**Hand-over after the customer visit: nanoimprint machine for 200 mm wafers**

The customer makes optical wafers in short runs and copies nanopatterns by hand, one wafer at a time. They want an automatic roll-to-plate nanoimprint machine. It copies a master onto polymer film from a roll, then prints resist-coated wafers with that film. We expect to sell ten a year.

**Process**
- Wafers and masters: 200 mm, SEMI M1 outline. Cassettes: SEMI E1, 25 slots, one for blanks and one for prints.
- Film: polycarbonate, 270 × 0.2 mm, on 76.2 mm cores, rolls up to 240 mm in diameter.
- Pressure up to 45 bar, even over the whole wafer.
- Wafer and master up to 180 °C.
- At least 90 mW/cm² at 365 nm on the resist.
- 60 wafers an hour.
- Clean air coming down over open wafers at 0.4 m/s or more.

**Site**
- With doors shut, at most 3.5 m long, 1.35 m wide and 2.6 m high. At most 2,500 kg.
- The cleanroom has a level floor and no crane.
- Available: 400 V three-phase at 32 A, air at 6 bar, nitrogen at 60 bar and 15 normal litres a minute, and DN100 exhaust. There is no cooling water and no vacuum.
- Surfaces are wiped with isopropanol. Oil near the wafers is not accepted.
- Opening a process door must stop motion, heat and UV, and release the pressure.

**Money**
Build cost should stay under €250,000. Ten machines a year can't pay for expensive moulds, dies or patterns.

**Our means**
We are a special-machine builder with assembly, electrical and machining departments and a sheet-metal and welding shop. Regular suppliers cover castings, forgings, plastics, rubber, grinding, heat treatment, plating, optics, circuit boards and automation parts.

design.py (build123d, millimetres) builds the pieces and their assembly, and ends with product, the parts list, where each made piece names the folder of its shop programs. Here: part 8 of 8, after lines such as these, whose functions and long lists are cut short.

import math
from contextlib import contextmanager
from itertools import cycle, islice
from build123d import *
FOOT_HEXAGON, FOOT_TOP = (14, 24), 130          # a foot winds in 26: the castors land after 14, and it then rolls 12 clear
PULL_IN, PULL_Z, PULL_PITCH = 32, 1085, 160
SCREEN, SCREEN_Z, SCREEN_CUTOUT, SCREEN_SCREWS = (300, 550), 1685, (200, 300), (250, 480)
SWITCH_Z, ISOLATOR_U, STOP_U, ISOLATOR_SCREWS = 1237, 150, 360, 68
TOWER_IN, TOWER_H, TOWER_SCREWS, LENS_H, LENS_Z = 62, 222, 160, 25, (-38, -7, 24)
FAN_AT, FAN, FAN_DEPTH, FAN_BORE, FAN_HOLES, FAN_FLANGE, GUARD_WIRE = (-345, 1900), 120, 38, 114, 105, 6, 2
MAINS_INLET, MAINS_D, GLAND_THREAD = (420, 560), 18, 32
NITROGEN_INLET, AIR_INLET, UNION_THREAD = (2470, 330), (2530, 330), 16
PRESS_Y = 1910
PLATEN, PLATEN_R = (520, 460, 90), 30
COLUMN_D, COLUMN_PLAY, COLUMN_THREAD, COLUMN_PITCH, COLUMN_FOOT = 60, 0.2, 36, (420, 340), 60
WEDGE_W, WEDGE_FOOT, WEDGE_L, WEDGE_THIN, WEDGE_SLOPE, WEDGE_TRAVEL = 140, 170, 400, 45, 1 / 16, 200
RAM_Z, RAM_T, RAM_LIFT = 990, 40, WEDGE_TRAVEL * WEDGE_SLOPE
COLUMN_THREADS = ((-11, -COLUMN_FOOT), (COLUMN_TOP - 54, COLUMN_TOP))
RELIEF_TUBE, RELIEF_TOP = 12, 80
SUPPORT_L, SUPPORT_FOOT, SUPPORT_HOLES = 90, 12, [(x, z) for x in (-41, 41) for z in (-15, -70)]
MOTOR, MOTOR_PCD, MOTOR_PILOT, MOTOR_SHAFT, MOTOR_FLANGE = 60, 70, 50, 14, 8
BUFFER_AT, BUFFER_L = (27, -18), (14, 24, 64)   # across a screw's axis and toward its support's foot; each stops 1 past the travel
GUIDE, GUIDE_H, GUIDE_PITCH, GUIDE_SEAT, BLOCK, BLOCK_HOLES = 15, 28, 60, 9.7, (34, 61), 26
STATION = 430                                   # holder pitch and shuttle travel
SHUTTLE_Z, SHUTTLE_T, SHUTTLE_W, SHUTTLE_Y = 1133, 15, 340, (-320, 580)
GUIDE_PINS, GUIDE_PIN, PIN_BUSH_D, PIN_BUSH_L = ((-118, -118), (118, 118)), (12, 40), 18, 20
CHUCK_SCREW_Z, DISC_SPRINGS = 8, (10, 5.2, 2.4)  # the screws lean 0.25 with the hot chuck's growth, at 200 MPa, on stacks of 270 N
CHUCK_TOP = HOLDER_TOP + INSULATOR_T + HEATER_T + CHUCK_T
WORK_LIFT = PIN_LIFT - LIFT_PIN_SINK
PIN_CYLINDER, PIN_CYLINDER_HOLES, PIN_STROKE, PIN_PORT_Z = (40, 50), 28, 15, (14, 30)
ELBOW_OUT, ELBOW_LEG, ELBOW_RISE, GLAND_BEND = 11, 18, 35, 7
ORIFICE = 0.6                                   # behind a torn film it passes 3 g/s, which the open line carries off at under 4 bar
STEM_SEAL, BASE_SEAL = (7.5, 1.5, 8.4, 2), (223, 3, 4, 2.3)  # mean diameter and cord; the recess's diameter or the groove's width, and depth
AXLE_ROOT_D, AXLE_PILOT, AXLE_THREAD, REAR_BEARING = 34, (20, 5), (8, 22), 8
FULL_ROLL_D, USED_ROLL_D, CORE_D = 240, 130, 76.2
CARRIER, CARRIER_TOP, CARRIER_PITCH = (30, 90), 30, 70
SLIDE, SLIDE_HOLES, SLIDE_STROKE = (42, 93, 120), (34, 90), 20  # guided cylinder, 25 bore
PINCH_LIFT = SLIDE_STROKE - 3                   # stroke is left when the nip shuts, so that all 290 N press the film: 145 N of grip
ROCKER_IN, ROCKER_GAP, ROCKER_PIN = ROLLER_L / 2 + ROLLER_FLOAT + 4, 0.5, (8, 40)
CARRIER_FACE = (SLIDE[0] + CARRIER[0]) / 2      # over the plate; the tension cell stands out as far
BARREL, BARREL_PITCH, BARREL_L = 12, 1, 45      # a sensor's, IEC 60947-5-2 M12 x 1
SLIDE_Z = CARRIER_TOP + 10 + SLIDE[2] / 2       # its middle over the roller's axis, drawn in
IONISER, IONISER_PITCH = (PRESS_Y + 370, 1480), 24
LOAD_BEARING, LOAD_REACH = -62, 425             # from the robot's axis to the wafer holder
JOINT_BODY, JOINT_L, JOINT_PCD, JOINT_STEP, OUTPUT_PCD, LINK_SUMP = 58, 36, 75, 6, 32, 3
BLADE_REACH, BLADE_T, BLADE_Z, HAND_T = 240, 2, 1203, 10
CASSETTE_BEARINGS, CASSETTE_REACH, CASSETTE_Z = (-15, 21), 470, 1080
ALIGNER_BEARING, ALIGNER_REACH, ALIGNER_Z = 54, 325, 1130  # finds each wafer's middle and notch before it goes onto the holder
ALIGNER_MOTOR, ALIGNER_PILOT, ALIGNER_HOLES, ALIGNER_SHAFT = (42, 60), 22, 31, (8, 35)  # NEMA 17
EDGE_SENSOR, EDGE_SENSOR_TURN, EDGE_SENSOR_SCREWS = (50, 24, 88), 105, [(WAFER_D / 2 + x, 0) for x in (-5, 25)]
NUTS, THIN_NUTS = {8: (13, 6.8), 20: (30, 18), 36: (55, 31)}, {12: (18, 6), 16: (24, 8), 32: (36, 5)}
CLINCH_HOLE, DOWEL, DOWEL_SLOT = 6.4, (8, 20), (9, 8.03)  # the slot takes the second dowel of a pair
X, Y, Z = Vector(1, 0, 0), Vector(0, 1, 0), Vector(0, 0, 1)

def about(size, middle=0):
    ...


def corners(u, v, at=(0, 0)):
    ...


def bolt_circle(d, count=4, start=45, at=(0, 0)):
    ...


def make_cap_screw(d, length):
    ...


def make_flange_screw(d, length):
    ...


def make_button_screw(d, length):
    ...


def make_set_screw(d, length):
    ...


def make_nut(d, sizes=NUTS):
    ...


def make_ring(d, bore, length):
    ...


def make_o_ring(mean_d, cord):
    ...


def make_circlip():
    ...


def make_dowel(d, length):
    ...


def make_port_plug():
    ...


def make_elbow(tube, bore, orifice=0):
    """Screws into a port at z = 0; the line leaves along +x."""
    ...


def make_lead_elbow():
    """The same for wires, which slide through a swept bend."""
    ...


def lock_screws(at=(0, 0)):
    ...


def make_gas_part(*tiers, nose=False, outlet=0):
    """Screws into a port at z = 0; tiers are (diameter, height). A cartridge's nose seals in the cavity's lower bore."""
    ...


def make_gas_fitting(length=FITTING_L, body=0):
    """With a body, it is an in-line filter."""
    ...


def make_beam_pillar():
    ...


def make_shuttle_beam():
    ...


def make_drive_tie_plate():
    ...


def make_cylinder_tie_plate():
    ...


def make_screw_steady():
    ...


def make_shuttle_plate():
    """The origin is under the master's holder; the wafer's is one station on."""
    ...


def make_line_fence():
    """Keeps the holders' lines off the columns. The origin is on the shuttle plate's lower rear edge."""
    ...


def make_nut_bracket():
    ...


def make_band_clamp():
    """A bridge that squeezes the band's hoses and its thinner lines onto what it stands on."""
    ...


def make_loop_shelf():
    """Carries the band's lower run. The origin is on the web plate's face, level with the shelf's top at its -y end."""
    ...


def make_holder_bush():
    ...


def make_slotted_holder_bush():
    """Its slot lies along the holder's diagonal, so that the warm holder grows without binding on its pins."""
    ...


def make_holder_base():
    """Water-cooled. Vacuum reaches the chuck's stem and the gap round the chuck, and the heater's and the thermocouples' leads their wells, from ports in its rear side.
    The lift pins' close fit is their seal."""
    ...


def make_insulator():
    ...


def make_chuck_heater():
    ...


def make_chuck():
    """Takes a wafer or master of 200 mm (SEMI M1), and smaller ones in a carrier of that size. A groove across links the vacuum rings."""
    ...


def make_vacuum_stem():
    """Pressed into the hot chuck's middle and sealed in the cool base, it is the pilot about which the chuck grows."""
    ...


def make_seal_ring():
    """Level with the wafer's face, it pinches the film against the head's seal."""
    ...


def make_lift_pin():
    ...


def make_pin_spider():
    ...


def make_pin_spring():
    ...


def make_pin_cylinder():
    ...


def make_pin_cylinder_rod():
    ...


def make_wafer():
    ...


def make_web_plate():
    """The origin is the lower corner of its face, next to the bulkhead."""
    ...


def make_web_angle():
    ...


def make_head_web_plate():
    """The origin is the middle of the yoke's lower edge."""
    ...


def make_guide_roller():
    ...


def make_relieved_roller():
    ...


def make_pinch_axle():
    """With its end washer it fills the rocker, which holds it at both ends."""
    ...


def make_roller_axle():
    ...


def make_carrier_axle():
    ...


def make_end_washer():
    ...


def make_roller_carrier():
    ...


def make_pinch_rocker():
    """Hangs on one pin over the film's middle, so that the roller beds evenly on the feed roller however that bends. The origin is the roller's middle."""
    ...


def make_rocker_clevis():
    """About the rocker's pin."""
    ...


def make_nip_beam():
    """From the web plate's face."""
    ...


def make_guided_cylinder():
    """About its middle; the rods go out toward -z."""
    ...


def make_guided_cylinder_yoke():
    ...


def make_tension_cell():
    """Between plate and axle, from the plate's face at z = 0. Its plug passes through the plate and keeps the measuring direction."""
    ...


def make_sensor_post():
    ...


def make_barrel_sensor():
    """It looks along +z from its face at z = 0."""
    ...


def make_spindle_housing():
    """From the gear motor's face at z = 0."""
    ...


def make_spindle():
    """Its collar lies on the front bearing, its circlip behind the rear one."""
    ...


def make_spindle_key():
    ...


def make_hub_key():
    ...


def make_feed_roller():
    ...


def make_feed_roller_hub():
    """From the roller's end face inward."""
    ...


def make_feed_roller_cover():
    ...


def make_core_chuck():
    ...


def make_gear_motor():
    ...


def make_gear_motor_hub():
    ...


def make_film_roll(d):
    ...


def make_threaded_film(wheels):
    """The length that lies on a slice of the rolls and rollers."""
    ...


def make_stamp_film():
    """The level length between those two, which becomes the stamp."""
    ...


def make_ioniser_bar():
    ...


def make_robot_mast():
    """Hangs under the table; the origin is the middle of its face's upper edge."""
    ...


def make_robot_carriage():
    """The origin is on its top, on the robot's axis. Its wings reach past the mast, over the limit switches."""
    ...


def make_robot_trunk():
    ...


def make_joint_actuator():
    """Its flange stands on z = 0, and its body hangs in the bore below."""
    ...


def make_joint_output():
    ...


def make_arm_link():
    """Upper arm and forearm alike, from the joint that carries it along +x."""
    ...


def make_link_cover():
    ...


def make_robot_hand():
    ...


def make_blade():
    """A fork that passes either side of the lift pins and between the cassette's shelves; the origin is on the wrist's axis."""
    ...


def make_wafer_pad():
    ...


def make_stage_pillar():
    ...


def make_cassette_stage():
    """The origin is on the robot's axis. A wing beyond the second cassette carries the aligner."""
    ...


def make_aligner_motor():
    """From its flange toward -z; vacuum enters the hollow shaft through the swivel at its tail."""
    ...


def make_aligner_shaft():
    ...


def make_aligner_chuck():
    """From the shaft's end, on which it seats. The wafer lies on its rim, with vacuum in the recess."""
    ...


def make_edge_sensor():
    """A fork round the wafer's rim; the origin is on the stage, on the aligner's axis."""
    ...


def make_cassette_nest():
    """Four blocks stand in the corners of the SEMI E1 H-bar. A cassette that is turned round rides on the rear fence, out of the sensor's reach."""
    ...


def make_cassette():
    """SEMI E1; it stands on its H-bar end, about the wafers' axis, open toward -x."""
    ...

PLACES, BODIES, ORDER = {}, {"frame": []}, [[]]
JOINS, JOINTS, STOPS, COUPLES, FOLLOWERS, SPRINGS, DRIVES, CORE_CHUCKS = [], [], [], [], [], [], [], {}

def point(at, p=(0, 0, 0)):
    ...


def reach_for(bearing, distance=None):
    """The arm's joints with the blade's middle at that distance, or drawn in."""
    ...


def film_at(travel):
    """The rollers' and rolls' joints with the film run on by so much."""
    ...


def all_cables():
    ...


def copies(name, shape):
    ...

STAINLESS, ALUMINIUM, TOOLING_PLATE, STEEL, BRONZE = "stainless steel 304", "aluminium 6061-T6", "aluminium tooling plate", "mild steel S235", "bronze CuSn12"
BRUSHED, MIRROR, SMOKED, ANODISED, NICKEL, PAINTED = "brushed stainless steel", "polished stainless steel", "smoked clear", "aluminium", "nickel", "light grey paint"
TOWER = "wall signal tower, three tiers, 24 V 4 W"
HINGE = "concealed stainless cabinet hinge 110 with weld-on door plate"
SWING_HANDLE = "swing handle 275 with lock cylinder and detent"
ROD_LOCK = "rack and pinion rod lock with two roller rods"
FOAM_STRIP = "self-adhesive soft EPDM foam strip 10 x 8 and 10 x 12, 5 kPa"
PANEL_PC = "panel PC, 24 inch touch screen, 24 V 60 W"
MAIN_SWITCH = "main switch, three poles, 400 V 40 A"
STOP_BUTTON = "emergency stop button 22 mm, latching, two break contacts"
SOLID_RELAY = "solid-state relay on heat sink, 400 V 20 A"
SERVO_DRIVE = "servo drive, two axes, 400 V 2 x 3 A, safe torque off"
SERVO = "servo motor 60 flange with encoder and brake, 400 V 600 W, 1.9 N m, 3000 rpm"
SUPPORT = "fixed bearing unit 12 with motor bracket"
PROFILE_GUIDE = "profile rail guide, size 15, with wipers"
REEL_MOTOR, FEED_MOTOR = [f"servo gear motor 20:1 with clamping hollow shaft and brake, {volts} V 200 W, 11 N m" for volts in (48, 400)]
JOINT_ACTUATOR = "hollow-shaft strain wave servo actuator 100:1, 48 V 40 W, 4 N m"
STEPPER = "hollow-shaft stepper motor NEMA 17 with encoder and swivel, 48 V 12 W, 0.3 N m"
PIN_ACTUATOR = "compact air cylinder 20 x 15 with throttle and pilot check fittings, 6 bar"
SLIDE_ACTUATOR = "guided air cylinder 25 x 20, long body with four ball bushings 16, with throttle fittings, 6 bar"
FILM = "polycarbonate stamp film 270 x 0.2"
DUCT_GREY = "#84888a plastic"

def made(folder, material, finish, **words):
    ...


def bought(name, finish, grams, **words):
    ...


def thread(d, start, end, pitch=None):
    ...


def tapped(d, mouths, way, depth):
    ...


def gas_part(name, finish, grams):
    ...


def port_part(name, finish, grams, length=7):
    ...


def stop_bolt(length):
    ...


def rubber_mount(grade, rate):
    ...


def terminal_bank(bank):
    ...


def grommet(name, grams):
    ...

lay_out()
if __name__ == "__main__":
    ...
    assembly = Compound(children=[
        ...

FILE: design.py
        *copies("Gas regulator", make_gas_part((38, 50), (32, 60), nose=True)),  # Gas regulator
        *copies("Fill valve", make_gas_part((20, 14), (36, 48), nose=True)),  # Fill valve
        *copies("Vent valve", make_gas_part((20, 14), (36, 48), nose=True)),  # Vent valve
        *copies("Relief valve", make_gas_part((24, 45), (18, RELIEF_TOP - 55), outlet=RELIEF_TUBE)),  # Relief valve
        *copies("Pressure sensor", make_gas_part((22, 45), (12, 14))),  # Pressure sensor
        *copies("Gas fitting", make_gas_fitting()),  # Gas fitting
        *copies("Port plug", make_port_plug()),  # Port plug
        *copies("Coolant elbow", make_elbow(8, 6)),  # Coolant elbow
        *copies("Vacuum elbow", make_elbow(6, 4, ORIFICE)),  # Vacuum elbow
        *copies("Lead elbow", make_lead_elbow()),  # Lead elbow
        *copies("Beam pillar", make_beam_pillar()),  # Beam pillar
        *copies("Shuttle beam", make_shuttle_beam()),  # Shuttle beam
        *copies("Drive tie plate", make_drive_tie_plate()),  # Drive tie plate
        *copies("Cylinder tie plate", make_cylinder_tie_plate()),  # Cylinder tie plate
        *copies("Screw steady", make_screw_steady()),  # Screw steady
        *copies("Shuttle plate", make_shuttle_plate()),  # Shuttle plate
        *copies("Line fence", make_line_fence()),  # Line fence
        *copies("Nut bracket", make_nut_bracket()),  # Nut bracket
        *copies("Band clamp", make_band_clamp()),  # Band clamp
        *copies("Loop shelf", make_loop_shelf()),  # Loop shelf
        *copies("Guide pin", make_dowel(*GUIDE_PIN)),  # Guide pin
        *copies("Dowel", make_dowel(*DOWEL)),  # Dowel
        *copies("Holder bush", make_holder_bush()),  # Holder bush
        *copies("Slotted holder bush", make_slotted_holder_bush()),  # Slotted holder bush
        *copies("Holder base", make_holder_base()),  # Holder base
        *copies("Base seal", make_o_ring(*BASE_SEAL[:2])),  # Base seal
        *copies("Stem seal", make_o_ring(*STEM_SEAL[:2])),  # Stem seal
        *copies("Insulator", make_insulator()),  # Insulator
        *copies("Chuck heater", make_chuck_heater()),  # Chuck heater
        *copies("Chuck", make_chuck()),  # Chuck
        *copies("Disc spring stack", make_ring(*DISC_SPRINGS)),  # Disc spring stack
        *copies("Vacuum stem", make_vacuum_stem()),  # Vacuum stem
        *copies("Seal ring", make_seal_ring()),  # Seal ring
        *copies("Lift pin", make_lift_pin()),  # Lift pin
        *copies("Pin spider", make_pin_spider()),  # Pin spider
        *copies("Pin spring", make_pin_spring()),  # Pin spring
        *copies("Pin cylinder", make_pin_cylinder()),  # Pin cylinder
        *copies("Pin cylinder rod", make_pin_cylinder_rod()),  # Pin cylinder rod
        *copies("Wafer", make_wafer()),  # Wafer
        *copies("Master", make_wafer()),  # Master
        *copies("Web plate", make_web_plate()),  # Web plate
        *copies("Web angle", make_web_angle()),  # Web angle
        *copies("Head web plate", make_head_web_plate()),  # Head web plate
        *copies("Guide roller", make_guide_roller()),  # Guide roller
        *copies("Relieved roller", make_relieved_roller()),  # Relieved roller
        *copies("Roller axle", make_roller_axle()),  # Roller axle
        *copies("Carrier axle", make_carrier_axle()),  # Carrier axle
        *copies("End washer", make_end_washer()),  # End washer
        *copies("Roller carrier", make_roller_carrier()),  # Roller carrier
        *copies("Nip beam", make_nip_beam()),  # Nip beam
        *copies("Rocker clevis", make_rocker_clevis()),  # Rocker clevis
        *copies("Pinch rocker", make_pinch_rocker()),  # Pinch rocker
        *copies("Pinch axle", make_pinch_axle()),  # Pinch axle
        *copies("Rocker pin", make_dowel(*ROCKER_PIN)),  # Rocker pin
        *copies("Guided cylinder", make_guided_cylinder()),  # Guided cylinder
        *copies("Guided cylinder yoke", make_guided_cylinder_yoke()),  # Guided cylinder yoke
        *copies("Spindle housing", make_spindle_housing()),  # Spindle housing
        *copies("Spindle", make_spindle()),  # Spindle
        *copies("Spindle key", make_spindle_key()),  # Spindle key
        *copies("Hub key", make_hub_key()),  # Hub key
        *copies("Circlip", make_circlip()),  # Circlip
        *copies("Feed roller", make_feed_roller()),  # Feed roller
        *copies("Feed roller hub", make_feed_roller_hub()),  # Feed roller hub
        *copies("Feed roller cover", make_feed_roller_cover()),  # Feed roller cover
        *copies("Core chuck", make_core_chuck()),  # Core chuck
        *copies("Reel motor", make_gear_motor()),  # Reel motor
        *copies("Reel motor hub", make_gear_motor_hub()),  # Reel motor hub
        *copies("Feed motor", make_gear_motor()),  # Feed motor
        *copies("Feed motor hub", make_gear_motor_hub()),  # Feed motor hub
        *copies("Full film roll", make_film_roll(FULL_ROLL_D)),  # Full film roll
        *copies("Used film roll", make_film_roll(USED_ROLL_D)),  # Used film roll
        *copies("Stamp film", make_stamp_film()),  # Stamp film
        *copies("Fresh film", make_threaded_film(slice(0, 4))),  # Fresh film
        *copies("Used film", make_threaded_film(slice(4, 8))),  # Used film
        *copies("Sensor post", make_sensor_post()),  # Sensor post
        *copies("Roll sensor", make_barrel_sensor()),  # Roll sensor
        *copies("Sensor nut", make_nut(12, THIN_NUTS)),  # Sensor nut
        *copies("Ioniser bar", make_ioniser_bar()),  # Ioniser bar
        *copies("Tension cell", make_tension_cell()),  # Tension cell
        *copies("Robot mast", make_robot_mast()),  # Robot mast
        *copies("Robot carriage", make_robot_carriage()),  # Robot carriage
        *copies("Robot trunk", make_robot_trunk()),  # Robot trunk
        *copies("Joint actuator", make_joint_actuator()),  # Joint actuator
        *copies("Joint output", make_joint_output()),  # Joint output
        *copies("Arm link", make_arm_link()),  # Arm link
        *copies("Link cover", make_link_cover()),  # Link cover
        *copies("Robot hand", make_robot_hand()),  # Robot hand
        *copies("Blade", make_blade()),  # Blade
        *copies("Wafer pad", make_wafer_pad()),  # Wafer pad
        *copies("Stage pillar", make_stage_pillar()),  # Stage pillar
        *copies("Cassette stage", make_cassette_stage()),  # Cassette stage
        *copies("Cassette nest", make_cassette_nest()),  # Cassette nest
        *copies("Cassette sensor", make_barrel_sensor()),  # Cassette sensor
        *copies("Aligner motor", make_aligner_motor()),  # Aligner motor
        *copies("Aligner shaft", make_aligner_shaft()),  # Aligner shaft
        *copies("Aligner chuck", make_aligner_chuck()),  # Aligner chuck
        *copies("Edge sensor", make_edge_sensor()),  # Edge sensor
        *copies("Cassette", make_cassette()),  # Cassette
        *copies("Set screw M4x6", make_set_screw(4, 6)),  # Set screw M4x6
        *copies("Cap screw M3x16", make_cap_screw(3, 16)),  # Cap screw M3x16
        *copies("Button screw M4x6", make_button_screw(4, 6)),  # Button screw M4x6
        *copies("Button screw M4x10", make_button_screw(4, 10)),  # Button screw M4x10
        *copies("Button screw M4x16", make_button_screw(4, 16)),  # Button screw M4x16
        *copies("Button screw M4x20", make_button_screw(4, 20)),  # Button screw M4x20
        *copies("Button screw M5x10", make_button_screw(5, 10)),  # Button screw M5x10
        *copies("Button screw M5x16", make_button_screw(5, 16)),  # Button screw M5x16
        *copies("Button screw M5x20", make_button_screw(5, 20)),  # Button screw M5x20
        *copies("Cap screw M4x12", make_cap_screw(4, 12)),  # Cap screw M4x12
        *copies("Cap screw M4x16", make_cap_screw(4, 16)),  # Cap screw M4x16
        *copies("Cap screw M4x20", make_cap_screw(4, 20)),  # Cap screw M4x20
        *copies("Cap screw M4x60", make_cap_screw(4, 60)),  # Cap screw M4x60
        *copies("Cap screw M5x10", make_cap_screw(5, 10)),  # Cap screw M5x10
        *copies("Cap screw M5x16", make_cap_screw(5, 16)),  # Cap screw M5x16
        *copies("Cap screw M5x20", make_cap_screw(5, 20)),  # Cap screw M5x20
        *copies("Cap screw M5x25", make_cap_screw(5, 25)),  # Cap screw M5x25
        *copies("Cap screw M5x35", make_cap_screw(5, 35)),  # Cap screw M5x35
        *copies("Cap screw M5x50", make_cap_screw(5, 50)),  # Cap screw M5x50
        *copies("Cap screw M6x12", make_cap_screw(6, 12)),  # Cap screw M6x12
        *copies("Cap screw M6x20", make_cap_screw(6, 20)),  # Cap screw M6x20
        *copies("Flange screw M6x20", make_flange_screw(6, 20)),  # Flange screw M6x20
        *copies("Cap screw M6x25", make_cap_screw(6, 25)),  # Cap screw M6x25
        *copies("Cap screw M6x30", make_cap_screw(6, 30)),  # Cap screw M6x30
        *copies("Cap screw M6x40", make_cap_screw(6, 40)),  # Cap screw M6x40
        *copies("Cap screw M6x60", make_cap_screw(6, 60)),  # Cap screw M6x60
        *copies("Cap screw M8x12", make_cap_screw(8, 12)),  # Cap screw M8x12
        *copies("Cap screw M8x20", make_cap_screw(8, 20)),  # Cap screw M8x20
        *copies("Cap screw M8x30", make_cap_screw(8, 30)),  # Cap screw M8x30
        *copies("Cap screw M8x45", make_cap_screw(8, 45)),  # Cap screw M8x45
        *copies("Cap screw M8x55", make_cap_screw(8, 55)),  # Cap screw M8x55
        *copies("Cap screw M10x20", make_cap_screw(10, 20)),  # Cap screw M10x20
        *copies("Cap screw M10x25", make_cap_screw(10, 25)),  # Cap screw M10x25
        *copies("Cap screw M10x35", make_cap_screw(10, 35)),  # Cap screw M10x35
        *copies("Cap screw M10x40", make_cap_screw(10, 40)),  # Cap screw M10x40
        *copies("Cap screw M10x45", make_cap_screw(10, 45)),  # Cap screw M10x45
        *copies("Cap screw M10x120", make_cap_screw(10, 120)),  # Cap screw M10x120
        *copies("Cap screw M12x40", make_cap_screw(12, 40)),  # Cap screw M12x40
        *copies("Nut M8", make_nut(8)),  # Nut M8
        *copies("Nut M20", make_nut(20)),  # Nut M20
        *copies("Nut M36", make_nut(36)),  # Nut M36
    ])

    product = {
        "name": "Roll-to-plate nanoimprint system",
        "yearly": 10,
        "pieces": {
            "Clinch nut": {"bought": "CLINCH M5", "material": "stainless steel 17-4PH", "finish": "hardened stainless steel"},  # the type for stainless sheet
            "Roller bearing inner ring": {"bought": "BEARING 6005"},
            "Spindle bearing inner ring": {"bought": "BEARING 6005"},
            "Steady bearing inner ring": {"bought": "BEARING 6001"},
            "Roller bearing outer ring": {"bought": "BEARING 6005"},
            "Spindle bearing outer ring": {"bought": "BEARING 6005"},
            "Steady bearing outer ring": {"bought": "BEARING 6001"},
            "Base rail": made("base_rail", STAINLESS, BRUSHED),
            "Sill": made("sill", STAINLESS, BRUSHED),
            "Base stub": made("base_stub", STAINLESS, BRUSHED),
            "Base end member": made("base_end_member", STAINLESS, BRUSHED),
            "Base cross member": made("base_cross_member", STAINLESS, BRUSHED),
            "Foot plate": made("foot_plate", STAINLESS, BRUSHED),
            "Castor plate": made("castor_plate", STAINLESS, BRUSHED),
            "Short floor bearer": made("short_floor_bearer", STAINLESS, BRUSHED),
            "Long floor bearer": made("long_floor_bearer", STAINLESS, BRUSHED),
            "Handler floor bearer": made("handler_floor_bearer", STAINLESS, BRUSHED),
            "Hinge jamb": made("hinge_jamb", STAINLESS, BRUSHED),
            "Lock jamb": made("lock_jamb", STAINLESS, BRUSHED),
            "Switch jamb": made("switch_jamb", STAINLESS, BRUSHED),
            "Corner post": made("corner_post", STAINLESS, BRUSHED),
            "Mirrored corner post": made("mirrored_corner_post", STAINLESS, BRUSHED),
            "Hinge post": made("hinge_post", STAINLESS, BRUSHED),
            "Middle post": made("middle_post", STAINLESS, BRUSHED),
            "Switch post": made("switch_post", STAINLESS, BRUSHED),
            "Top rail": made("top_rail", STAINLESS, BRUSHED),
            "Lintel": made("lintel", STAINLESS, BRUSHED),
            "Top stub": made("top_stub", STAINLESS, BRUSHED),
            "Top end member": made("top_end_member", STAINLESS, BRUSHED),
            "Top cross member": made("top_cross_member", STAINLESS, BRUSHED),
            "Levelling foot": bought("levelling foot M20 x 110, stainless base 90, 20 kN", "chrome", 750, threads=thread(20, (0, 0, FOOT_HEXAGON[1]), (0, 0, FOOT_TOP))),
            "Castor fork": bought("swivel castor, nylon wheel 80 x 50, 8 kN", "zinc steel", 900),
            "Castor wheel": bought("swivel castor, nylon wheel 80 x 50, 8 kN", "white plastic", 280),
            "Bay floor": made("bay_floor", STAINLESS, BRUSHED),
            "Handler floor": made("handler_floor", STAINLESS, BRUSHED),
            "Floor pan": made("floor_pan", STAINLESS, BRUSHED),
            "Ceiling plate": made("ceiling_plate", "aluminium 5083", "dark grey paint"),
            "Crown end panel": made("crown_end_panel", STAINLESS, MIRROR),
            "Crown side panel": made("crown_side_panel", STAINLESS, MIRROR),
            "Crown corner": made("crown_corner", STAINLESS, BRUSHED),
            "Roof": made("roof", STAINLESS, BRUSHED),
            "Fan filter unit": bought("fan filter unit 1175 x 575, ULPA U15, 230 V 150 W, 0.45 m/s", "aluminium", 28000),
            "Exhaust spigot": bought("flanged duct spigot DN100 x 245, stainless", BRUSHED, 750),
            "Exhaust pipe": bought("push-fit duct DN100 x 1710 with a bend and lip seals, stainless", BRUSHED, 3400),
            "Signal tower": bought(TOWER, "chrome", 420, threads=tapped(4, [(0, 0, z) for z in about(TOWER_SCREWS)], -Y, 10)),
            "Green lens": bought(TOWER, "#0c9a5c plastic", 20),
            "Amber lens": bought(TOWER, "#f07818 plastic", 20),
            "Red lens": bought(TOWER, "#8e1c30 plastic", 20),
            "Corner cover": made("corner_cover", STAINLESS, BRUSHED),
            "Drilled corner cover": made("drilled_corner_cover", STAINLESS, BRUSHED),
            "Operator panel": made("operator_panel", STAINLESS, MIRROR),
            "Rear bay panel": made("rear_bay_panel", STAINLESS, MIRROR),
            "Handler panel": made("handler_panel", STAINLESS, MIRROR),
            "Rear handler panel": made("rear_handler_panel", STAINLESS, MIRROR),
            "Electrical door": made("electrical_door", STAINLESS, MIRROR),
            "Film door": made("film_door", STAINLESS, MIRROR),
            "Door stiffener": made("door_stiffener", STAINLESS, BRUSHED),
            "Edge stiffener": made("edge_stiffener", STAINLESS, BRUSHED),
            "Press door": made("press_door", STAINLESS, MIRROR),
            "Cassette door": made("cassette_door", STAINLESS, MIRROR),
            "Service door": made("service_door", STAINLESS, MIRROR),
            "Film pane": made("film_pane", "PC", SMOKED),
            "Press pane": made("press_pane", "PC", SMOKED),
            "Handler pane": made("handler_pane", "PC", SMOKED),
            "Cassette pane": made("cassette_pane", "PC", SMOKED),
            "Hinge frame leaf": bought(HINGE, BRUSHED, 190, material=STAINLESS),
            "Hinge door leaf": bought(HINGE, BRUSHED, 70, material=STAINLESS),
            "Pull handle": bought("ledge handle 190, polyamide", "black plastic", 110, threads=tapped(5, [(0, 0, z) for z in about(PULL_PITCH)], -Y, 12)),
            "Guard switch": bought("coded safety switch with holding magnet of 250 N, 24 V 6 W", "yellow plastic", 90),
            "Guard target": bought("coded target plate for a safety switch, bonded on", "black plastic", 50),
            "Side door seal": bought(FOAM_STRIP, "black rubber", 52, material="foam"),
            "End door seal": bought(FOAM_STRIP, "black rubber", 51, material="foam"),
            "Handle dish": bought(SWING_HANDLE, "black plastic", 160, threads=tapped(4, [(x, 0, z) for x, z in lock_screws()], -Y, 5)),
            "Handle lever": bought(SWING_HANDLE, "black plastic", 90),
            "Lock case": bought(ROD_LOCK, "zinc steel", 180),
            "Lock pinion": bought(ROD_LOCK, "zinc steel", 30),
            "Upper lock rod": bought(ROD_LOCK, "zinc steel", 300),
            "Lower lock rod": bought(ROD_LOCK, "zinc steel", 340),
            "Guide pad": made("guide_pad", STAINLESS, BRUSHED),
            "Rod guide": bought("flat rod guide 14 x 3, polyamide", "black plastic", 8),
            "Keeper": bought("keeper for a roller rod, polyamide", "black plastic", 18),
            "Panel PC": bought(PANEL_PC, "aluminium", 6500, threads=tapped(5, [(x, 0, z) for x, z in corners(*SCREEN_SCREWS)], -Y, 12)),
            "Touch screen": bought(PANEL_PC, "#2a2d38 plastic", 600),
            "Main switch": bought(MAIN_SWITCH, "light grey plastic", 320, threads=tapped(4, [(x, 0, z) for x, z in corners(ISOLATOR_SCREWS, ISOLATOR_SCREWS)], -Y, 10)),
            "Main switch knob": bought(MAIN_SWITCH, "black plastic", 30),
            "Stop button collar": bought(STOP_BUTTON, "#f2b81c plastic", 90, threads=thread(22, (0, 0, 0), (0, 16, 0))),
            "Stop button": bought(STOP_BUTTON, "red plastic", 25),
            "Request button": bought("lit piezo button 22 mm, green, 24 V 0.5 W", "#0b6b48 plastic", 30, threads=thread(22, (0, 0, 0), (0, 18, 0))),
            "Button nut": bought("ring nut M22 x 1.5", "black plastic", 4, threads=tapped(22, [(0, 0, 0)], Z, 6)),
            "Bulkhead": made("bulkhead", STAINLESS, BRUSHED),
            "Plate bracket": made("plate_bracket", STAINLESS, BRUSHED),
            "Mounting plate": made("mounting_plate", "galvanised steel DX51D", "zinc steel"),
            "Row duct": bought("slotted wiring duct 45 x 70, PVC, 745 long", DUCT_GREY, 290),
            "Short duct": bought("slotted wiring duct 45 x 70, PVC, 452 long", DUCT_GREY, 175),
            "Bottom duct": bought("slotted wiring duct 45 x 70, PVC, 515 long", DUCT_GREY, 200),
            "Link duct": bought("slotted wiring duct 45 x 70, PVC, 342 long", DUCT_GREY, 135),
            "Upright duct": bought("slotted wiring duct 45 x 70, PVC, 1385 long", DUCT_GREY, 540),
            "Row duct cover": bought("duct cover 45, PVC, 745 long", DUCT_GREY, 90),
            "Short duct cover": bought("duct cover 45, PVC, 452 long", DUCT_GREY, 55),
            "Bottom duct cover": bought("duct cover 45, PVC, 515 long", DUCT_GREY, 62),
            "Link duct cover": bought("duct cover 45, PVC, 342 long", DUCT_GREY, 41),
            "Upright duct cover": bought("duct cover 45, PVC, 1385 long", DUCT_GREY, 167),
            "Breaker rail": bought("top-hat rail 35 x 7.5, 605 long", "zinc steel", 215),
            "Long rail": bought("top-hat rail 35 x 7.5, 718 long", "zinc steel", 255),
            "Short rail": bought("top-hat rail 35 x 7.5, 425 long", "zinc steel", 150),
            "Residual current breaker": bought("residual current breaker, four poles, type B, 30 mA, 400 V 40 A", "light grey plastic", 420),
            "Three-pole breaker row": bought("four coupled circuit breakers, three poles, 400 V C16", "light grey plastic", 1520),
            "Breaker row": bought("eleven coupled circuit breakers, one pole, 230 V C10", "light grey plastic", 1375),
            "Comb busbar": bought("insulated pin busbar, three phases, twelve poles, 63 A", "light grey plastic", 130),
            "Branch busbar": bought("insulated pin busbar, three sections, eleven poles, 63 A", "light grey plastic", 80),
            "Power supply": bought("rail power supply 400 V / 24 V 480 W", "#2b2f48 paint", 900),
            "Motion supply": bought("rail power supply 400 V / 48 V 600 W, 900 W for 4 s", "#2b2f48 paint", 950),
            "Motion contactor": bought("contactor, three poles of 20 A at 60 V DC, with mirror contact, coil 24 V 4 W", "light grey plastic", 290),
            "Lamp driver": bought("constant-current LED power supply 230 V / 7 A at 15 to 32 V, 240 W", "aluminium", 1000),
            "Soft contactor": bought("electronic heater contactor 400 V 15 A, 24 V coil", "#dcdccb plastic", 530),
            "Relay heat sink": bought(SOLID_RELAY, "black paint", 260),
            "Solid-state relay": bought(SOLID_RELAY, "light grey plastic", 80),
            "Service socket": bought("rail socket CEE 7/3, 230 V 16 A", "light grey plastic", 110),
            "Long socket row": bought("seven coupled relay sockets, two changeover contacts, 250 V 8 A", "#5b8fd0 plastic", 315),
            "Short socket row": bought("five coupled relay sockets, two changeover contacts, 250 V 8 A", "#5b8fd0 plastic", 225),
            "Relay": bought("plug-in relay 24 V 0.5 W, 8 A", "#cfdcf0 plastic", 20),
            "Guided relay": bought("plug-in relay with guided contacts 24 V 0.7 W, 8 A", "#9ad232 plastic", 22),
            "Terminal group": bought("three feed-through terminals 4 mm2, 800 V 32 A", "#b4b2aa plastic", 33),
            "Short terminal strip": bought("nine feed-through terminals 4 mm2, 800 V 32 A", "#b4b2aa plastic", 100),
            "Long terminal strip": bought("21 feed-through terminals 4 mm2, 800 V 32 A", "#b4b2aa plastic", 230),
            "Neutral terminal": bought("feed-through terminal 4 mm2, blue, 800 V 32 A", "#2f74b8 plastic", 11),
            "Common terminal block": bought("nine bridged terminals 4 mm2, blue, 32 A", "#2f74b8 plastic", 110),
            "Earth terminal": bought("earth terminal 4 mm2", "#9db83a plastic", 14),
            "Fuse terminal row": bought("twenty fuse terminals 5 x 20, 60 V 8 A", "#cfcfc8 plastic", 340),
            "Embedded PC": bought("embedded PC with supply and UPS modules, 24 V 45 W", "white plastic", 1900),
            "Analogue terminal bank": terminal_bank(0),
            "Output terminal bank": terminal_bank(1),
            "Digital terminal bank": terminal_bank(3),
            "Motion terminal bank": bought("fieldbus motion terminals 48 V, 180 mm: three feeds of 10 A, two servo terminals of 8 A (16 A peak), one stepper terminal", "#e6e6e6 plastic", 825),
            "Input terminal bank": terminal_bank(5),
            "Bus terminal": bought("fieldbus supply or end terminal 12 mm, 24 V", "#e6e6e6 plastic", 55),
            "Separation terminal": bought("fieldbus separation terminal 12 mm", "#f08030 plastic", 40),
            "Safety terminal row": bought("five fieldbus safety terminals 24 mm, two with a thermocouple input, 24 V", "#f0c418 plastic", 500),
            "Pressure terminal row": bought("ten fieldbus terminals with two pressure ports 4 mm each, 24 V", "#dfe2e6 plastic", 950),
            "Network switch": bought("Ethernet switch, five ports, 24 V 4 W", "#e6e6e0 plastic", 320),
            "Servo drive": bought(SERVO_DRIVE, "#55585c paint", 4600),
            "Servo drive front": bought(SERVO_DRIVE, "white plastic", 500),
            "Drive plug": bought("drive supply plug, five poles, 400 V 20 A", "black plastic", 25),
            "Signal plug": bought("spring-clamp terminal plug, ten poles", "black plastic", 12),
            "Bay fan": bought("fan 120 x 38, 24 V 5 W", "black plastic", 260, threads=tapped(4, [(x, 0, z) for x, z in corners(FAN_HOLES, FAN_HOLES)], Y, FAN_FLANGE)),
            "Finger guard": bought("wire finger guard 120", "black paint", 45),
            "Current transformer": bought("split-core current transformer 60 A / 1 A, clipped round its conductor", "#35323a plastic", 190),
            "Cable gland": bought("cable gland M32 x 1.5, nickel-plated brass, with strain relief", NICKEL, 95, threads=thread(GLAND_THREAD, (0, 0, 0), (0, 0, -9))),
            "Gland nut": bought("lock nut M32 x 1.5, nickel-plated brass", NICKEL, 14, threads=tapped(GLAND_THREAD, [(0, 0, 0)], Z, 5)),
            "Nitrogen union": bought("bulkhead compression union for 6 mm tube, 316L, 200 bar", BRUSHED, 60, threads=thread(UNION_THREAD, (0, 0, 0), (0, 0, -14))),
            "Air union": bought("bulkhead push-in union for 8 mm tube, 16 bar", NICKEL, 50, threads=thread(UNION_THREAD, (0, 0, 0), (0, 0, -14))),
            "Union nut": {"bought": "ISO4035 M16x1", "finish": BRUSHED},
            "Earth stud": bought("flanged weld stud M8 x 14, stainless", BRUSHED, 11, material=STAINLESS, threads=thread(8, (0, 0, 4), (0, 0, 18))),
            "Earth lug": bought("ring terminal 8 for 10 mm2, tinned copper", "tin", 6),
            "Toothed washer": bought("toothed lock washer DIN 6798 A 8.4, stainless", BRUSHED, 0.7),
            "Tube clip": bought("P-clip for 6 mm tube, stainless", BRUSHED, 5),
            "Twin tube clip": bought("twin P-clip for 6 and 12 mm tube, stainless", BRUSHED, 12),
            "Hose clip": bought("twin stand-off clip for 8 mm tubes, polypropylene", "black plastic", 25),
            "Post grommet": grommet("snap-in grommet for a 12 hole in a 5 wall", 1),
            "Bulkhead grommet": grommet("snap-in grommet for a 50 hole in 2 sheet", 5),
            "Ceiling grommet": grommet("snap-in grommet for a 50 hole in 10 plate", 9),
            "Port grommet": grommet("grommet ring for a 220 hole in 2 sheet", 20),
            "Cable tray": made("cable_tray", STAINLESS, BRUSHED),
            "Cable ledge": made("cable_ledge", STAINLESS, BRUSHED),
            "Riser": bought("slotted cable tie rail 45 x 12, aluminium, 1450 long", "aluminium", 500),
            "Sole plate": made("sole_plate", STEEL, PAINTED),
            "Stand leg": made("stand_leg", STEEL, PAINTED),
            "Stand bearer": made("stand_bearer", STEEL, PAINTED),
            "Bearer strip": made("bearer_strip", STEEL, PAINTED),
            "Stand cross tube": made("stand_cross_tube", STEEL, PAINTED),
            "Stand tie": made("stand_tie", STEEL, PAINTED),
            "Table": made("table", STEEL, NICKEL),
            "Chiller": bought("recirculating chiller 2.5 kW, 10 l/min, with flow switch, 230 V 1300 W", "#dfe2e6 paint", 52000),
            "Chiller mount": rubber_mount("40 Shore", 60),
            "Shelf mount": rubber_mount("silicone gel", 10),
            "Drip tray": made("drip_tray", "PVC", "light grey plastic"),
            "Loop tray": made("loop_tray", "PVC", "light grey plastic"),
            "Leak sensor": bought("optical leak sensor, self-adhesive, 24 V 0.3 W", "light grey plastic", 12),
            "Supply shelf": made("supply_shelf", "aluminium 5052-H32", ANODISED),
            "Vacuum pump": bought("diaphragm vacuum pump 30 l/min, 100 mbar, 230 V 120 W", "aluminium", 4200),
            "Valve terminal": bought("valve terminal, four 5/2 air and four twin 3/2 vacuum valves with gauge ports, 8 bar, 24 V 8 W", "light grey plastic", 1100),
            "Air service unit": bought("air filter, regulator and dump valve G1/4, 8 bar, 24 V 2 W", "light grey plastic", 1300),
            "Servo motor": bought(SERVO, "black paint", 1900),
            "Servo shaft": bought(SERVO, "steel", 80),
            "Screw support": bought(SUPPORT, "blackened steel", 1300, threads=tapped(5, [(*p, -SUPPORT_L) for p in bolt_circle(MOTOR_PCD)], Z, 10)),
            "Support sleeve": bought(SUPPORT, "steel", 80),
            "Coupling": bought("bellows coupling 30 x 34, clamp hubs 12 and 14, 6 N m", "aluminium", 55),
            "Wedge screw": bought("ball screw 16 x 5, 310 long", "steel", 520),
            "Shuttle screw": bought("ball screw 16 x 10, 508 long", "steel", 850),
            "Lift screw": bought("ball screw 16 x 10, 300 long", "steel", 520),
            "Wedge nut": bought("ball screw 16 x 5, 310 long", "steel", 200),
            "Shuttle nut": bought("ball screw 16 x 10, 508 long", "steel", 200),
            "Lift nut": bought("ball screw 16 x 10, 300 long", "steel", 200),
            "Shuttle rail": bought(PROFILE_GUIDE, "steel", 1360),
            "Mast rail": bought(PROFILE_GUIDE, "steel", 490),
            "Guide block": bought(PROFILE_GUIDE, "steel", 180, threads=tapped(4, [(*p, GUIDE_H) for p in corners(BLOCK_HOLES, BLOCK_HOLES)], -Z, 7)),
            "Grease nipple": bought("grease nipple DIN 71412 A M6", "steel", 3, threads=thread(6, (0, 0, 0), (0, 0, -5.5))),
            "Limit sensor": bought("flat inductive proximity sensor 40 x 12 x 8, range 4, 24 V 0.3 W", "black plastic", 15),
            "Cylinder sensor": bought("clamp-in magnetic slot sensor with two switching points, 24 V 0.3 W", "black plastic", 2),
            "Short buffer": stop_bolt(BUFFER_L[0]),
            "Long buffer": stop_bolt(BUFFER_L[1]),
            "Wedge buffer": stop_bolt(BUFFER_L[2]),
            "Press bed": made("press_bed", "steel C45", NICKEL, threads=tapped(COLUMN_THREAD, [(*p, PLATEN[2]) for p in corners(*COLUMN_PITCH)], -Z, PLATEN[2])),
            "Press column": made("press_column", "alloy steel 42CrMo4", "chrome", threads=[t for a, b in COLUMN_THREADS for t in thread(COLUMN_THREAD, (0, 0, a), (0, 0, b))]),
            "Column washer": {"bought": "ISO7089 M36"},
            "Wedge way": made("wedge_way", BRONZE, "bronze"),
            "Gib": made("gib", BRONZE, "bronze"),
            "Wedge": made("wedge", "alloy steel 42CrMo4", "steel"),
            "Pedestal": made("pedestal", ALUMINIUM, ANODISED),
            "Ram shoe": made("ram_shoe", "bronze CuAl10", "bronze"),
            "Ram plate": made("ram_plate", "steel C45", NICKEL),
            "Ram bush": made("ram_bush", BRONZE, "bronze"),
            "Rod wiper": bought("press-in rod wiper 60 x 70 x 7/10", "black rubber", 9, material="rubber PU"),
            "Way wiper": bought("way wiper strip 6 x 5, 140 long", "black rubber", 4, material="rubber PU"),
            "Anvil": made("anvil", "steel C45", NICKEL),
            "Press yoke": made("press_yoke", "steel C45", NICKEL),
            "Pressure head": made("pressure_head", "stainless steel 17-4PH", BRUSHED),
            "Quartz window": bought("optical window of UV-grade fused quartz glass, 250 x 100, polished and bevelled", "clear", 10750),
            "Window cushion": made("window_cushion", "PEEK", "#b8a888 plastic"),
            "Reflector": made("reflector", "aluminium 1050-H14", "polished aluminium"),
            "Film seal": {"bought": "ORING 220x7", "material": "rubber FKM"},
            "Window seal": {"bought": "ORING 250x5", "material": "rubber FKM"},
            "Lamp frame": made("lamp_frame", ALUMINIUM, ANODISED),
            "Lamp cooler": made("lamp_cooler", ALUMINIUM, ANODISED),
            "LED board": made("led_board", "FR4", "white plastic"),
            "Thermal foil": bought("insulating thermal interface foil 210 x 210 x 0.2", "light grey rubber", 20),
            "Gas manifold": made("gas_manifold", "stainless steel 316L", BRUSHED),
            "Gas filter": gas_part("in-line gas filter 0.003 um for 6 mm tube, 100 bar", BRUSHED, 220),
            "Gas regulator": gas_part("proportional pressure regulator 5 to 50 bar, 24 V 12 W", BRUSHED, 700),
            "Fill valve": gas_part("solenoid valve 2/2, shut without current, 100 bar, 24 V 10 W", "black paint", 350),
            "Vent valve": gas_part("solenoid valve 2/2, open without current, 100 bar, 24 V 10 W", "black paint", 350),
            "Relief valve": gas_part("relief valve, set to 50 bar, with outlet for 12 mm tube", BRUSHED, 200),
            "Pressure sensor": gas_part("pressure transmitter 0 to 60 bar, 24 V 0.5 W", BRUSHED, 120),
            "Gas fitting": gas_part("compression fitting for 6 mm tube, 316L", BRUSHED, 45),
            "Port plug": port_part("screw plug with FKM seal, 316L", BRUSHED, 8, 8),
            "Coolant elbow": port_part("swivel push-in elbow for 8 mm tube, stainless", BRUSHED, 22),
            "Vacuum elbow": port_part("swivel elbow for 6 mm tube with 0.6 restrictor, stainless, 100 bar", BRUSHED, 20),
            "Lead elbow": port_part("sealed swept angle cable gland for 4 to 6 mm cable", NICKEL, 18),
            "Beam pillar": made("beam_pillar", ALUMINIUM, ANODISED),
            "Shuttle beam": made("shuttle_beam", STEEL, NICKEL),
            "Drive tie plate": made("drive_tie_plate", ALUMINIUM, ANODISED),
            "Cylinder tie plate": made("cylinder_tie_plate", ALUMINIUM, ANODISED),
            "Screw steady": made("screw_steady", ALUMINIUM, ANODISED),
            "Shuttle plate": made("shuttle_plate", TOOLING_PLATE, "aluminium"),
            "Line fence": made("line_fence", STAINLESS, BRUSHED),
            "Nut bracket": made("nut_bracket", ALUMINIUM, ANODISED),
            "Band clamp": made("band_clamp", "acetal (POM)", "white plastic"),
            "Loop shelf": made("loop_shelf", STAINLESS, BRUSHED),
            "Guide pin": {"bought": "ISO2338 12x40"},
            "Dowel": {"bought": "ISO2338 8x20"},
            "Holder bush": bought("dry plain bush 12 x 18 x 20", "bronze", 22),
            "Slotted holder bush": bought("slotted dry locating bush 12 x 18 x 20, slot 13", "bronze", 20),
            "Holder base": made("holder_base", ALUMINIUM, NICKEL),
            "Base seal": {"bought": "ORING 220x3", "material": "rubber FKM"},
            "Stem seal": {"bought": "ORING 6x1.5", "material": "rubber FKM"},
            "Insulator": made("insulator", "ceramic machinable", "white plastic"),
            "Chuck heater": bought("mica disc heater 206, 400 V 3000 W with two thermocouples and thermal cut-out", "#b8a888 paint", 170),

            "Chuck": made("chuck", ALUMINIUM, "dark grey anodised aluminium"),
            "Disc spring stack": bought("four disc springs DIN 2093 A 10 in series, stainless, 3.0 high when free", BRUSHED, 0.9),
            "Vacuum stem": made("vacuum_stem", "stainless steel 303", BRUSHED),
            "Seal ring": made("seal_ring", "stainless steel 420", BRUSHED),
            "Lift pin": made("lift_pin", "stainless steel 303", BRUSHED),
            "Pin spider": made("pin_spider", "stainless steel 303", BRUSHED),
            "Pin spring": made("pin_spring", STAINLESS, BRUSHED),
            "Pin cylinder": bought(PIN_ACTUATOR, "aluminium", 130),
            "Pin cylinder rod": bought(PIN_ACTUATOR, "steel", 45),
            "Wafer": bought("silicon wafer 200 mm", "#4a4f66 paint", 53, prop=True),
            "Master": bought("nickel master stamp 200 mm", NICKEL, 200, prop=True),
            "Web plate": made("web_plate", TOOLING_PLATE, "aluminium"),
            "Web angle": made("web_angle", ALUMINIUM, ANODISED),
            "Head web plate": made("head_web_plate", TOOLING_PLATE, "aluminium"),
            "Guide roller": made("guide_roller", ALUMINIUM, ANODISED),
            "Relieved roller": made("relieved_roller", ALUMINIUM, ANODISED),
            "Roller axle": made("roller_axle", "stainless steel 303", BRUSHED),
            "Carrier axle": made("carrier_axle", "stainless steel 303", BRUSHED),
            "End washer": made("end_washer", "stainless steel 303", BRUSHED),
            "Roller carrier": made("roller_carrier", ALUMINIUM, ANODISED),
            "Nip beam": made("nip_beam", ALUMINIUM, ANODISED),
            "Rocker clevis": made("rocker_clevis", ALUMINIUM, ANODISED),
            "Pinch rocker": made("pinch_rocker", ALUMINIUM, ANODISED),
            "Pinch axle": made("pinch_axle", "stainless steel 303", BRUSHED),
            "Rocker pin": {"bought": "ISO2338 8x40"},
            "Guided cylinder": bought(SLIDE_ACTUATOR, "aluminium", 1150),
            "Guided cylinder yoke": bought(SLIDE_ACTUATOR, "steel", 580, threads=tapped(6, [(0, y, CARRIER_TOP - SLIDE_Z) for y in about(CARRIER_PITCH)], Z, 12)),
            "Spindle housing": made("spindle_housing", ALUMINIUM, ANODISED),
            "Spindle": made("spindle", "stainless steel 303", BRUSHED),
            "Spindle key": bought("parallel key DIN 6885 A 8 x 7 x 32", "steel", 13),
            "Hub key": bought("parallel key DIN 6885 A 5 x 5 x 20", "steel", 3.7),
            "Circlip": bought("circlip DIN 471 25 x 1.2", "blackened steel", 2, material="spring steel", flexible=True),
            "Feed roller": made("feed_roller", ALUMINIUM, ANODISED),
            "Feed roller hub": made("feed_roller_hub", "stainless steel 303", BRUSHED),
            "Feed roller cover": made("feed_roller_cover", "rubber EPDM", "black rubber"),
            "Core chuck": bought("expanding core chuck for 76.2 cores, 290 long, bore 25", "aluminium", 2600),
            "Reel motor": bought(REEL_MOTOR, "black paint", 2300),
            "Reel motor hub": bought(REEL_MOTOR, "steel", 100),
            "Feed motor": bought(FEED_MOTOR, "black paint", 2300),
            "Feed motor hub": bought(FEED_MOTOR, "steel", 100),
            "Full film roll": bought("roll of stamp film 270 x 0.2, 200 m, on a 76.2 core", "#d8e0e4 plastic", 12500),
            "Used film roll": bought("roll of used stamp film on a 76.2 core", "#d8e0e4 plastic", 2600),
            "Stamp film": bought(FILM, "#d8e0e4 plastic", 38, material="PC", prop=True, flexible=True),
            "Fresh film": bought(FILM, "#d8e0e4 plastic", 160, material="PC", prop=True, flexible=True),
            "Used film": bought(FILM, "#d8e0e4 plastic", 132, material="PC", prop=True, flexible=True),
            "Sensor post": made("sensor_post", ALUMINIUM, ANODISED),
            "Roll sensor": bought("ultrasonic distance sensor M12 x 1, 20 to 250 mm, 24 V 0.6 W", NICKEL, 25, threads=thread(BARREL, (0, 0, 0), (0, 0, -BARREL_L), BARREL_PITCH)),
            "Sensor nut": {"bought": "ISO4035 M12x1", "finish": BRUSHED},
            "Ioniser bar": bought("ionising bar 420, 24 V 6 W", "light grey plastic", 450, threads=tapped(6, [(0, 0, z) for z in about(IONISER_PITCH)], X, 14)),
            "Tension cell": bought("web tension load cell for a cantilever roller, 500 N, with amplifier 24 V 1 W", BRUSHED, 850,
                                   threads=tapped(12, [(0, 0, -AXLE_PILOT[1])], Z, 29) + thread(12, (0, 0, CARRIER_FACE - AXLE_PILOT[1] - 1), (0, 0, CARRIER_FACE + 18))),
            "Robot mast": made("robot_mast", TOOLING_PLATE, "aluminium"),
            "Robot carriage": made("robot_carriage", ALUMINIUM, ANODISED),
            "Robot trunk": made("robot_trunk", ALUMINIUM, ANODISED),
            "Joint actuator": bought(JOINT_ACTUATOR, "black paint", 520),
            "Joint output": bought(JOINT_ACTUATOR, "steel", 220, threads=tapped(4, [(*p, 2 * JOINT_STEP) for p in bolt_circle(OUTPUT_PCD)], -Z, 5)),
            "Arm link": made("arm_link", ALUMINIUM, PAINTED),
            "Link cover": made("link_cover", "aluminium 5052-H32", PAINTED),
            "Robot hand": made("robot_hand", ALUMINIUM, ANODISED),
            "Blade": made("blade", STAINLESS, BRUSHED),
            "Wafer pad": bought("self-adhesive wafer friction pad 8 x 0.4", "black rubber", 0.04, material="rubber FFKM"),
            "Stage pillar": made("stage_pillar", ALUMINIUM, ANODISED),
            "Cassette stage": made("cassette_stage", TOOLING_PLATE, "aluminium"),
            "Cassette nest": made("cassette_nest", "acetal (POM)", "white plastic"),
            "Cassette sensor": bought("capacitive sensor M12 x 1, 24 V 0.3 W", NICKEL, 25, threads=thread(BARREL, (0, 0, 0), (0, 0, -BARREL_L), BARREL_PITCH)),
            "Aligner motor": bought(STEPPER, "black paint", 290, threads=tapped(3, [(*p, 0) for p in corners(ALIGNER_HOLES, ALIGNER_HOLES)], -Z, 6)),
            "Aligner shaft": bought(STEPPER, BRUSHED, 90),
            "Aligner chuck": made("aligner_chuck", ALUMINIUM, "dark grey anodised aluminium"),
            "Edge sensor": bought("laser line fork sensor, field 14, 24 V 2 W", "black paint", 190, threads=tapped(4, [(*p, 0) for p in EDGE_SENSOR_SCREWS], Z, 8)),
            "Cassette": bought("open wafer cassette 200 mm, 25 slots", "black plastic", 750, prop=True),
            "Set screw M4x6": {"bought": "ISO4026 M4x6", "finish": BRUSHED},
            "Cap screw M3x16": {"bought": "ISO4762 M3x16", "finish": BRUSHED},
            "Button screw M4x6": {"bought": "ISO7380 M4x6", "finish": BRUSHED},
            "Button screw M4x10": {"bought": "ISO7380 M4x10", "finish": BRUSHED},
            "Button screw M4x16": {"bought": "ISO7380 M4x16", "finish": BRUSHED},
            "Button screw M4x20": {"bought": "ISO7380 M4x20", "finish": BRUSHED},
            "Button screw M5x10": {"bought": "ISO7380 M5x10", "finish": BRUSHED},
            "Button screw M5x16": {"bought": "ISO7380 M5x16", "finish": BRUSHED},
            "Button screw M5x20": {"bought": "ISO7380 M5x20", "finish": BRUSHED},
            "Cap screw M4x12": {"bought": "ISO4762 M4x12", "finish": BRUSHED},
            "Cap screw M4x16": {"bought": "ISO4762 M4x16", "finish": BRUSHED},
            "Cap screw M4x20": {"bought": "ISO4762 M4x20", "finish": BRUSHED},
            "Cap screw M4x60": {"bought": "ISO4762 M4x60", "finish": BRUSHED},
            "Cap screw M5x10": {"bought": "ISO4762 M5x10", "finish": BRUSHED},
            "Cap screw M5x16": {"bought": "ISO4762 M5x16", "finish": BRUSHED},
            "Cap screw M5x20": {"bought": "ISO4762 M5x20", "finish": BRUSHED},
            "Cap screw M5x25": {"bought": "ISO4762 M5x25", "finish": BRUSHED},
            "Cap screw M5x35": {"bought": "ISO4762 M5x35", "finish": BRUSHED},
            "Cap screw M5x50": {"bought": "ISO4762 M5x50", "finish": BRUSHED},
            "Cap screw M6x12": {"bought": "ISO4762 M6x12", "finish": BRUSHED},
            "Cap screw M6x20": {"bought": "ISO4762 M6x20", "finish": BRUSHED},
            "Flange screw M6x20": bought("socket screw M6 x 20 with flange 15, stainless", BRUSHED, 8, threads=thread(6, (0, 0, 0), (0, 0, -20))),
            "Cap screw M6x25": {"bought": "ISO4762 M6x25", "finish": BRUSHED},
            "Cap screw M6x30": {"bought": "ISO4762 M6x30", "finish": BRUSHED},
            "Cap screw M6x40": {"bought": "ISO4762 M6x40", "finish": BRUSHED},
            "Cap screw M6x60": {"bought": "ISO4762 M6x60", "finish": BRUSHED},
            "Cap screw M8x12": {"bought": "ISO4762 M8x12", "finish": BRUSHED},
            "Cap screw M8x20": {"bought": "ISO4762 M8x20", "finish": BRUSHED},
            "Cap screw M8x30": {"bought": "ISO4762 M8x30", "finish": BRUSHED},
            "Cap screw M8x45": {"bought": "ISO4762 M8x45", "finish": BRUSHED},
            "Cap screw M8x55": {"bought": "ISO4762 M8x55", "finish": BRUSHED},
            "Cap screw M10x20": {"bought": "ISO4762 M10x20", "finish": BRUSHED},
            "Cap screw M10x25": {"bought": "ISO4762 M10x25", "finish": BRUSHED},
            "Cap screw M10x35": {"bought": "ISO4762 M10x35", "finish": BRUSHED},
            "Cap screw M10x40": {"bought": "ISO4762 M10x40", "finish": BRUSHED},
            "Cap screw M10x45": {"bought": "ISO4762 M10x45", "finish": BRUSHED},
            "Cap screw M10x120": {"bought": "ISO4762 M10x120", "finish": BRUSHED},
            "Cap screw M12x40": {"bought": "ISO4762 M12x40", "finish": BRUSHED},
            "Nut M8": {"bought": "ISO4032 M8", "finish": BRUSHED},
            "Nut M20": {"bought": "ISO4032 M20"},
            "Nut M36": {"bought": "ISO4032 M36"},
        },
        "bodies": BODIES, "joins": JOINS, "joints": JOINTS, "stops": STOPS, "couples": COUPLES, "followers": FOLLOWERS, "springs": SPRINGS, "drives": DRIVES,
        "bends": [["Stamp film-1", f"{name}-{k + 1}"] for name in ("Seal ring", "Chuck") for k in range(len(PLACES[name]))],  # the rising holder lifts the film to the head
        "order": ORDER[0],
        "tools": [{"on": "Blade-1", "at": point(PLACES["Blade"][0], (BLADE_REACH, 0, BLADE_T)), "payload_kg": 0.5},
                  {"on": "Chuck-2", "at": [0, PRESS_Y + STATION, SHUTTLE_Z + CHUCK_TOP], "payload_kg": 0.5}],
        "show": [
            {"move": {"film door": 100, "press door": 100, "cassette door": 100, "pinch": PINCH_LIFT}, "seconds": 0.6},
            {"move": {"pinch": 0}, "seconds": 0.2},  # the nip closes on the threaded film
            {"move": {"wedge": WEDGE_TRAVEL}, "seconds": 0.4},  # the master is copied into the film
            {"move": {"wedge": 0}, "seconds": 0.4},
            {"move": {"shuttle": -STATION, **film_at(-STATION)}, "seconds": 0.6},  # the entry roller peels the stamp off the master
            {"move": {"master cylinder": PIN_STROKE, "master": WORK_LIFT}, "seconds": 0.2},  # here the master is changed
            {"move": {"master cylinder": 0, "master": 0, **film_at(0)}, "seconds": 0.4},  # the stamp goes back under the head
            {"move": {"wedge": WEDGE_TRAVEL}, "seconds": 0.4},  # the film prints the wafer
            {"light": True, "seconds": 0.3},
            {"move": {"wedge": 0, "peel": SLIDE_STROKE}, "seconds": 0.4},
            {"move": {"peel": 0}, "seconds": 0.2},
            {"move": {"shuttle": 0, **film_at(STATION)}, "seconds": 0.7},  # the peel roller takes it off the wafer
            {"move": {"pin cylinder": PIN_STROKE, "wafer": WORK_LIFT, **reach_for(LOAD_BEARING)}, "seconds": 0.3},
            {"move": reach_for(LOAD_BEARING, LOAD_REACH), "seconds": 0.4},
            {"move": reach_for(LOAD_BEARING), "seconds": 0.3},
            {"move": {**reach_for(CASSETTE_BEARINGS[1]), "pin cylinder": 0, "wafer": 0}, "seconds": 0.3},
            {"move": {"lift": -80}, "seconds": 0.2},
            {"move": reach_for(CASSETTE_BEARINGS[1], CASSETTE_REACH), "seconds": 0.4},
            {"move": reach_for(CASSETTE_BEARINGS[1]), "seconds": 0.3},
            {"move": reach_for(ALIGNER_BEARING), "seconds": 0.2},
            {"move": reach_for(ALIGNER_BEARING, ALIGNER_REACH), "seconds": 0.3},  # here each wafer is centred and turned to its notch
            {"move": {"aligner": 360}, "seconds": 0.5},
        ],
        # Mains: 400 V three-phase, 29 A, by 5 x 6 mm2 through the gland to the main switch, and through the current transformers to the residual current breaker,
        #   which feeds both busbars. The earth core lands on the first earth terminal, which is bonded to rail, plate and the frame's stud.
        #   The table and each holder have an earth wire of their own, and a strap bridges each process door's hinge; the electrical door carries nothing live.
        # Three-pole breakers: 1, the three DC supplies; 2, the servo drives (circuits 1 and 2); 3 and 4, the chuck heaters, 7.5 A each, by contactor and solid-state relay (circuits 3 and 4).
        # Single breakers, 230 V: 1 to 4 by relays to chiller 5.7 A, vacuum pump 0.6 A and the two filter fans 0.7 A (circuits 5 to 8); 5, the socket; 6 to 10, spare circuits; 11, the lamp.
        # 24 V, 2 x 20 A, through the fuse terminals, back through the common block: supply 1 for the PCs, network switch, bay fan and safety terminals;
        #   supply 2 for the I/O banks, the drives' controls, the ioniser and what the guided relays switch.
        # 48 V, 12.5 A, by three fuses and both motion contactors to the servo bank: 4.2 A for each reel, 2.8 A for robot and aligner.
        # Safety terminals: stop button and five guard switches, two channels each; each heater's limit thermocouple; the motion contactors' mirror contacts. Their guided relays cut
        #   both drives' torque, the coils of the heaters' and the motion contactors, the lamp, and the valve bank (the fill valve shuts, vent and dump valves fall open).
        # Servo drive 1: wedge and shuttle. Servo drive 2: robot lift and film feed. One orange cable each carries power, brake and encoder.
        # Servo bank: unwind and rewind (black cables); the robot's three actuators, in a chain; the aligner's motor. Valve bank: gas valves and regulator, valve terminal, dump valve.
        # Other banks: six limit switches, four cylinder sensors, cassette sensors, edge sensor, thermocouples, tension cell, roll sensor, gas pressure, coolant flow, leak sensors,
        #   current transformers, relay coils, solid-state relays, request buttons, signal towers (grey multicore cables, stripped in the ducts).
        # Air, 6 to 8 bar: rear union, service unit, valve terminal, pinch, peel and both pin cylinders (blue tubes). The red and white 4 mm tubes lead from its gauge ports to the pressure terminals.
        # Nitrogen, 60 bar: rear union, gas manifold, head and vent in 6 x 1 stainless tube, the relief line in 12 x 1.
        # Vacuum: pump, valve terminal, each holder's chuck and gap, and the aligner; the pump blows off into an exhaust spigot (black tubes).
        # Coolant, 4 l/min: chiller, lamp, master holder, wafer holder (pale tubes). The holders' ten lines are bonded into one flat band, which carries itself and sheds less than a drag chain.
        # Lamp: its driver holds 7 A, at the 25 to 28 V that the LEDs need. The driver's 230 V, 0.9 A, pass a guided relay and the fifth relay, which drops when the board's thermistor reads 70 C.
        "cables": all_cables(),
        "spec": {
            "size": [None, None, 2337],
            "grams": 2232000,
            "volts": 400, "watts": 20000, "wafer": 200, "bar": 50, "range_c": [20, 200], "mbar": 100,
            "hot": {"Chuck heater-1": 220, "Chuck heater-2": 220},
            "vacuum": ["Chuck-1", "Chuck-2"],
            "wetted": ["Gas manifold-1", "Pressure head-1", "Quartz window-1", "Window seal-1", "Film seal-1"], "meets": ["N2"],
            "mates": [["Chuck-2", "wafer chuck 200"], ["Wafer-1", "wafer 200"], ["Cassette-1", "wafer slots 200"], ["Fan filter unit-1", "FFU"]],
            "loads": [{"in": "Pressure head-1", "bar": 50}],
            "work": [{"drive": "wedge", "by": "motor", "out": "ram", "travel": RAM_LIFT, "newtons": 7500, "rated": 2148}],  # squeezes the film seal
            "flows": [{"of": "water", "bar": 4, "bore": 5, "in": point(a, (10, 0, ELBOW_OUT)), "out": point(b, (10, 0, ELBOW_OUT))}
                      for a, b in zip(PLACES["Coolant elbow"][::2], PLACES["Coolant elbow"][1::2])],
        },
    }
